**Kick-off: cell busbar for eight 21700 cells, 2S4P**

Builders of small lithium-ion packs are asking for a ready-made busbar that welds onto eight 21700 cells. It ties each row of four in parallel and puts the two rows in series. They now cut and lay strips by hand, which is slow and runs warm. Collectors on the cells' other ends, fuse, board and insulation stay with the builder.

**Use**
- 40 A continuous, 10 A a cell, up to 8.4 V, in a closed, dry pack.
- Between the rows, at most 1.5 A/mm². Row-to-row resistance at most 0.2 milliohm, without the cell welds.

**What it meets**
- A one-piece holder with cells at 22.5 mm pitch both ways, four by two. Its top is 92 by 47 mm, level with the cell ends.
- Three 10 mm square posts that stand up from it on the centre line, midway between cells, and overlap the cells' edges. Six edge posts in line with them, 10 mm long, inner faces 17.5 mm from the centre line.
- Positive caps with a flat as small as 8 mm. The can's rim, of opposite polarity, starts at 14 mm diameter and may be level with the cap. Keep 0.5 mm of air to it.
- Builders' bench spot welders: two 1.5 mm electrodes, 3 mm between centres, about 35 N, good for battery strip up to 0.2 mm thick.
- A solder pad for voltage sensing and balancing, under 1 A, flush with the holder's end face. It is 6 mm wide, in line with one row, and runs from 3 to 6 mm below the cell ends.

**Limits**
- Apart from the sense lead, nothing outside the holder's top.
- At most 2.5 mm above the cell ends, and 18 g.

**Business**
- 200,000 a year, at $1.50 or less ex works.
- We have presses and a toolroom, laser cutting, milling, moulding, wire forming, several kinds of welding, and finishing. Outside suppliers cover plating, etching, casting and slit coil.

**Design reasoning**

**What the current and the welder each want**

The bar has two electrical jobs that pull apart. Between the rows it carries 40 A, and at 1.5 A/mm² that takes at least 27 mm² of conductor. At each cell it must accept a weld from a small machine that handles 0.2 mm strip.

The first candidate is one nickel sheet, welded straight to the cells. The holder leaves room for two bridges 11.5 mm wide between the posts and two of up to 17.5 mm at the ends. At the welder's limit of 0.2 mm that gives 58 x 0.2 = 11.6 mm², so 40 A runs at 3.4 A/mm². Over the 22.5 mm between rows the resistance is about 0.19 milliohm (0.000096 ohm-mm x 22.5 / 11.6). It runs at more than twice the allowed current density and has next to nothing in hand on resistance.

Copper conducts more than five times as well and costs less per kilogram. But a copper sheet thick enough for the current draws the heat out of a small resistance weld. So I split the job: copper carries the current, and nickel appears only where something is welded to a cell or soldered to the board. The price aim supports this too, because the heavy part of the bar is then the cheaper metal, left bare.

**A ladder that fits round the posts**

Four separate copper straps, one for each pair of cells, would carry the 40 A just as well. They would leave the cells of a group untied, though, and the builder would have four things to place. One plate does both, as a ladder: two rails along the rows and four rungs across them.

The posts set the widths of the rails and the two middle rungs, and the end rungs match them. Rails and rungs are 11.5 mm wide, which at 22.5 mm pitch leaves three windows of 11 x 11 mm. A 10 mm post has 0.5 mm of play on each side, and so the holder locates the bar. The outer edges of the rails lie 17 mm from the centre line, 0.5 mm short of the edge posts.

The rungs run 2.2 mm beyond the rails. Those ends stand beside the edge posts and give the nickel something to be welded to. Without them the outer weld margin would have 1.15 mm of copper under it; with them it has 2.4 mm.

**How thick the copper is**

The four rungs have a section of 4 x 11.5 x 0.8 = 36.8 mm², so 40 A runs at 1.09 A/mm². At 0.5 mm the figure would be 1.74, over the limit. At 1.0 mm the copper alone would weigh about 17.7 g, and with 2 g of nickel the bar would miss 18 g. The plate is therefore 0.8 mm ETP copper, half-hard.

**Reaching down to the cell**

The copper must stay off the can's rim, which has the other polarity round a positive cap. Flat nickel pieces on the cell side of the plate would hold it at most 0.2 mm away, the thickest the welder takes, against the 0.5 mm asked. The nickel has to come through the plate and stand proud.

A strip with a joggle at each end would do that. Its two legs, 7.6 mm wide, have 2.3 mm² between them. A drawn cup conducts through its whole wall, about 4.4 mm², and the closed wall keeps the floor level under the electrodes. I take the cup, one for each cell.

Each cup passes through its opening from the back. Its flange seats on the copper, and its floor stands 1.0 mm above the copper on the cell side. Total height is 0.15 + 0.8 + 1.0 = 1.95 mm.

**A floor made for two electrodes**

The cup is 0.15 mm nickel 200, within the welder's range. It is open at the back, so the electrodes enter the hollow and press on the flat floor, about 6.2 x 7.2 mm.

On a plain floor much of the pulse would run straight through the nickel from one electrode to the other. A cross slot, 5.4 and 6.3 mm long and 0.9 mm wide, divides the floor into four lands and makes that path longer, so more current goes through the cell's terminal. Two pulses weld the four lands.

Aimed 1.5 mm each way from the centre, an electrode reaches a radius of 2.9 mm. With the bar pushed 0.5 mm both ways on its posts this grows to 3.6 mm, still on an 8 mm cap.

**Cups that go in only one way**

The flange is 10.6 x 14 mm. Along the rows it laps the copper by only 1.2 mm, because the rung is narrow; across them it laps by 2.4 mm, and there it is welded. The cup has to go in the right way round, so cup and opening are both 1 mm longer across the plate. A cup turned crosswise is 8.6 mm wide at an 8.2 mm opening and stops at its shoulder. Seated properly, its wall has 0.3 mm of gap a side, which leaves room for the 0.25 mm radius where it meets the flange.

**The sense lead**

The far rail runs on by 5.9 mm as an ear. A nickel strip, 13.8 x 4.8 x 0.15 mm, laps 2.7 mm onto its back and leaves 11.1 mm free. The way to the lower end of the pad is 0.6 mm out to the holder's end face, 0.5 mm of play, 1.8 mm down to the cell ends and 6 mm more: 8.9 mm. The strip folds toward the cell side, so it bears on the ear's edge and doesn't peel its welds.

The end cell's can sets the ear's length. The can is 21 mm across, and its edge lies 44.25 mm from the middle of the bar. An ear of 3.7 mm would end 1.05 mm short of that edge, and a strip that sagged there could short the cell. At 5.9 mm the ear ends at 45.4 mm, and still at 44.9 mm with the bar pushed inward.

**Making 200,000 plates and 1.6 million cups**

A laser would have to follow about 0.66 m of edge on each plate, some 130 km a year. A progressive die pierces and blanks the plate from coil instead. It asks for one thickness, rounded corners and sound webs. The narrowest web is 1.65 mm, beside the three end openings without an ear, or two thicknesses. Nicks in the middle of each long edge flank the tie to the strip. The same die stamps "one per pack" into the back of the near rail, in dots 0.1 mm deep and clear of the flanges. The plates are then tumbled.

The cups are drawn from soft nickel coil in their own progressive die. That asks for a shoulder radius of three thicknesses (0.45 mm inside), 5 degrees of draft, and a slot pierced after the draw. All cuts are made from the cell side, so the burrs stay off both weld faces. The strip is cropped from coil slit to its width, with no scrap.

Nothing is bought except coil, and there are no fasteners.

**Putting it together**

1. Lay the plate cell side down in a nest.
2. Drop in the eight cups, floor first.
3. Lay the sense strip on the ear, 3.65 mm clear of the nearest flange.
4. Clamp, and laser weld from the nickel side, from the middle outward: two rows of eight spots on each flange, then two spots on the strip.
5. Check flatness and resistance, and pack flat.

**Check against the brief**

- Current density between the rows: met, 1.09 A/mm² in the rungs. The cup walls, which lie at the cells and not between the rows, run at 10 / 4.4 = 2.3 A/mm².
- Row-to-row resistance: to be tested. I estimate 0.1 milliohm, mostly in the nickel, which loses 40² x 0.0001 = 0.16 W.
- Holder fit: met, 0.5 mm a side at every post.
- Outline: met at nominal sizes only. The ear ends 45.4 mm from the middle, 45.9 mm with play, against 46 mm; that last 0.1 mm must be checked against the tolerances of holder and plate before release.
- Height: met, 1.95 mm against 2.5 mm.
- Air to the rim: met, 1.0 mm under the copper. The sense strip leaves the ear past the can, with 44.9 - 44.25 = 0.65 mm between them at the worst of the play.
- Mass: met. Copper is 1,990 mm² x 0.8 mm x 0.0089 g/mm³ = 14 g, and nickel adds 2 g.
- Welding with the builders' machines: to be tested. The nickel is 0.15 mm against 0.2 mm.
- Sense lead: size met, 2.2 mm longer than the way to the pad's lower end, and 4.8 + 2 x 0.5 = 5.8 mm wide with play on a 6 mm pad. Its hand is open: the brief doesn't say whether the pad, seen from its end of the holder, is in line with the left row or the right. We must ask the buyer; for the other hand the ear moves to the near rail.
- Volume: the processes suit it; press and welding capacity is still to be planned.
- Price: not costed. Coil, tooling, press work and welding have to be added up against $1.50.

One weak spot stays open: the lands give only a few hundredths of a millimetre, so the holder must keep the cell ends level, and how closely it does so is a question for the buyer. Some others I accept. The sense strip bends at about 0.2 N on its tip. The bar is bare and live, as insulation stays with the builder. The welds are permanent, so changing a cell scraps the bar.

One I don't accept: a second bar on the other ends of the same cells would short them. The plate is therefore stamped "one per pack" on its back, where the builder reads it, but a warning doesn't keep a bar off, and so this need is still missed. Before release the holder needs a rib between the rows on its other face, which keeps a bar off but not the builder's collectors; the holder isn't ours, so we must ask the buyer for it. The rib's place and its height, which must be more than the 1.0 mm that the cups stand proud, have to be worked out with the buyer. The model doesn't have the rib.

design.py (build123d, millimetres) builds the pieces and their assembly, and ends with product, the parts list, where each made piece names the folder of its shop programs. Its other words: joins: how the copies of a body hold; order: each copy with the way it comes from, and how far; part_of: the larger machine; yearly: how many are made in a year; spec: the ratings, loads, sizes and flows of such a product.

FILE: design.py
"""Busbar for eight 21700 cells (2S4P): a copper plate, eight nickel weld cups and a sense tab, cell side up."""
from build123d import *


# Cells: each row is one parallel group, and the plate puts the two rows in series
PITCH = 22.5
COLUMNS, ROWS = 4, 2

# Plate: a ladder of two rails along the rows and four rungs across them
COPPER = 0.8
WEB = 11.5  # width of rails and rungs
LOBE = 2.2  # the rungs' ends stand out beyond the rails
EAR = 5.9  # the far rail runs on, past the end cell's can, to carry the sense tab
CORNER_R, INSIDE_R = 1.2, 0.4
OPENING_X, OPENING_Y, OPENING_R = 8.2, 9.2, 0.6  # clears the cup's root radius, so that the flange lies flat
NICK_R, NICK_DEPTH, NICK_PITCH = 0.6, 0.3, 1.8  # a pair of nicks in the middle of each long edge

# Mark, stamped in dots: a second bar on the cells' other ends would short them
DOT_R, DOT_DEPTH, DOT_PITCH = 0.2, 0.1, 0.55
MARK = """\
 oo  o  o oooo
o  o oo o o
o  o o oo ooo
o  o o  o o
 oo  o  o oooo

ooo  oooo ooo
o  o o    o  o
ooo  ooo  ooo
o    o    o o
o    oooo o  o

ooo   oo   ooo o  o
o  o o  o o    o o
ooo  oooo o    oo
o    o  o o    o o
o    o  o  ooo o  o"""

# Weld cup: its floor sits on the end of a 21700 cell (IEC 61960), whose cap is 8 to 11 across
NICKEL = 0.15  # strip for cups and tab
CUP_X, CUP_Y, CUP_R = 7.6, 8.6, 1  # at the root; oblong, so that a cup turned crosswise can't enter its opening
DRAFT = 5  # of the wall, which frees it from punch and die
STAND_OFF = 1  # keeps the copper off the rim of the cell's can
SHOULDER_R = 0.45  # inside, between floor and wall
ROOT_R = 0.25  # between wall and flange
FLANGE_X, FLANGE_Y, FLANGE_R = 10.6, 14, 1.2
SLOT_X, SLOT_Y, SLOT_W, SLOT_R = 5.4, 6.3, 0.9, 0.5

# Sense tab: sold flat; the pack builder folds it toward the cell side, over the ear's edge, which spares its welds
TAB_FREE, TAB_W = 11.1, 4.8
TAB_LAP = 2.7  # under the ear

PLATE_X = (COLUMNS - 1) * PITCH + WEB
RAILS_Y = (ROWS - 1) * PITCH + WEB
PLATE_Y = RAILS_Y + 2 * LOBE
EAR_X, EAR_Y = PLATE_X / 2 + EAR, (RAILS_Y - WEB) / 2  # the middle of the ear's end
DRAW_DEPTH = COPPER + STAND_OFF
CUP_H = DRAW_DEPTH + NICKEL
TAB_L = TAB_LAP + TAB_FREE
CELLS = GridLocations(PITCH, PITCH, COLUMNS, ROWS).locations
# The mark is read from the back, so its lines run from the near edge inward
MARK_DOTS = [((column - 9) * DOT_PITCH, (row - 8) * DOT_PITCH - PITCH / 2)
             for row, line in enumerate(MARK.splitlines()) for column, dot in enumerate(line) if dot == "o"]


def make_plate():
    with BuildPart() as plate:
        with BuildSketch() as ladder:
            # Rails, rungs and ear; the windows and notches between them clear the cell holder's posts
            with GridLocations(0, PITCH, 1, ROWS):
                Rectangle(PLATE_X, WEB)
            with GridLocations(PITCH, 0, COLUMNS, 1):
                Rectangle(WEB, PLATE_Y)
            with Locations((EAR_X, EAR_Y)):
                Rectangle(EAR, WEB, align=(Align.MAX, Align.CENTER))
            by_x, by_y = ladder.vertices().group_by(Axis.X), ladder.vertices().group_by(Axis.Y)
            outside = by_y[0] + by_y[-1] + by_x[-1]
            inside = ladder.vertices() - outside
            fillet(outside, CORNER_R)
            fillet(inside, INSIDE_R)
        extrude(amount=COPPER)
        # Openings for the cups
        with BuildSketch():
            with Locations(CELLS):
                RectangleRounded(OPENING_X, OPENING_Y, OPENING_R)
        extrude(amount=COPPER, mode=Mode.SUBTRACT)
        # Nicks
        with BuildSketch():
            with GridLocations(NICK_PITCH, RAILS_Y + 2 * (NICK_R - NICK_DEPTH), 2, 2):
                Circle(NICK_R)
        extrude(amount=COPPER, mode=Mode.SUBTRACT)
        # Mark, in the back of the near rail, between the flanges
        with BuildSketch():
            with Locations(*MARK_DOTS):
                Circle(DOT_R)
        extrude(amount=DOT_DEPTH, mode=Mode.SUBTRACT)
    return plate.part


def make_weld_cup():
    with BuildPart() as cup:
        # Flange: its two wide margins take the welds to the plate
        with BuildSketch():
            RectangleRounded(FLANGE_X, FLANGE_Y, FLANGE_R)
        extrude(amount=NICKEL)
        # Cup, open at the back for the welding electrodes
        with BuildSketch():
            RectangleRounded(CUP_X, CUP_Y, CUP_R)
        extrude(amount=CUP_H, taper=DRAFT)
        with BuildSketch():
            RectangleRounded(CUP_X - 2 * NICKEL, CUP_Y - 2 * NICKEL, CUP_R - NICKEL)
        extrude(amount=DRAW_DEPTH, taper=DRAFT, mode=Mode.SUBTRACT)
        # Drawn radii, at one thickness throughout
        back, seat, floor, cell_face = cup.faces().filter_by(Plane.XY).sort_by(Axis.Z)
        fillet(seat.inner_wires()[0].edges(), ROOT_R)
        fillet(back.inner_wires()[0].edges(), ROOT_R + NICKEL)
        fillet(floor.edges(), SHOULDER_R)
        fillet(cell_face.edges(), SHOULDER_R + NICKEL)
        # Cross slot: sends the welding current through the cell's terminal
        with BuildSketch(Plane.XY.offset(DRAW_DEPTH)) as cross:
            SlotOverall(SLOT_X, SLOT_W)
            SlotOverall(SLOT_Y, SLOT_W, rotation=90)
            fillet(cross.vertices().sort_by_distance((0, 0, 0))[:4], SLOT_R)
        extrude(amount=NICKEL, mode=Mode.SUBTRACT)
    return cup.part


def make_sense_tab():
    with BuildPart() as tab:
        with BuildSketch():
            Rectangle(TAB_L, TAB_W, align=(Align.MIN, Align.CENTER))
        extrude(amount=NICKEL)
    return tab.part


if __name__ == "__main__":
    plate, weld_cup, sense_tab = make_plate(), make_weld_cup(), make_sense_tab()
    assembly = Compound(children=[
        Location((0, 0, NICKEL)) * plate,  # Plate-1
        *[cell * weld_cup for cell in CELLS],  # Weld cup
        Location((EAR_X - TAB_LAP, EAR_Y, 0)) * sense_tab,  # Sense tab-1
    ])

CUPS = [f"Weld cup-{n + 1}" for n in range(len(CELLS))]

product = {
    "name": "Copper and nickel busbar for eight 21700 cells, 2S4P",
    "yearly": 200000,
    "part_of": "lithium-ion battery pack",
    "pieces": {
        "Plate": {"folder": "plate", "material": "copper ETP", "finish": "copper"},
        "Weld cup": {"folder": "weld_cup", "material": "nickel alloy 200", "finish": "nickel"},
        "Sense tab": {"folder": "sense_tab", "material": "nickel alloy 200", "finish": "nickel"},
    },
    "joins": [[copy, "Plate-1", "weld"] for copy in CUPS + ["Sense tab-1"]],
    # The plate lies cell side down in a nest, which locates the cups and tab as they drop in from above
    "order": [
        {"put": ["Plate-1"]},
        {"put": CUPS, "from": [0, 0, -1], "travel": 10},
        {"put": ["Sense tab-1"], "from": [0, 0, -1], "travel": 10},
    ],
    "spec": {
        "size": [PLATE_X + EAR + TAB_FREE, PLATE_Y, CUP_H],
        "grams": 16,
        # Two groups fully charged, 10 A a cell; fuse, protection and insulation belong to the pack
        "volts": 8.4, "amps": 40, "ka": 0.6, "watts_lost": 0.2, "cooling": "AN",
        # The floors lie flat on the cells' ends; the bores that hold the cells belong to the pack's holder
        "mates": [[cup, "21700 terminal weld face", [cell.position.X, cell.position.Y, CUP_H], [0, 0, 1]]
                  for cup, cell in zip(CUPS, CELLS)],
    },
}
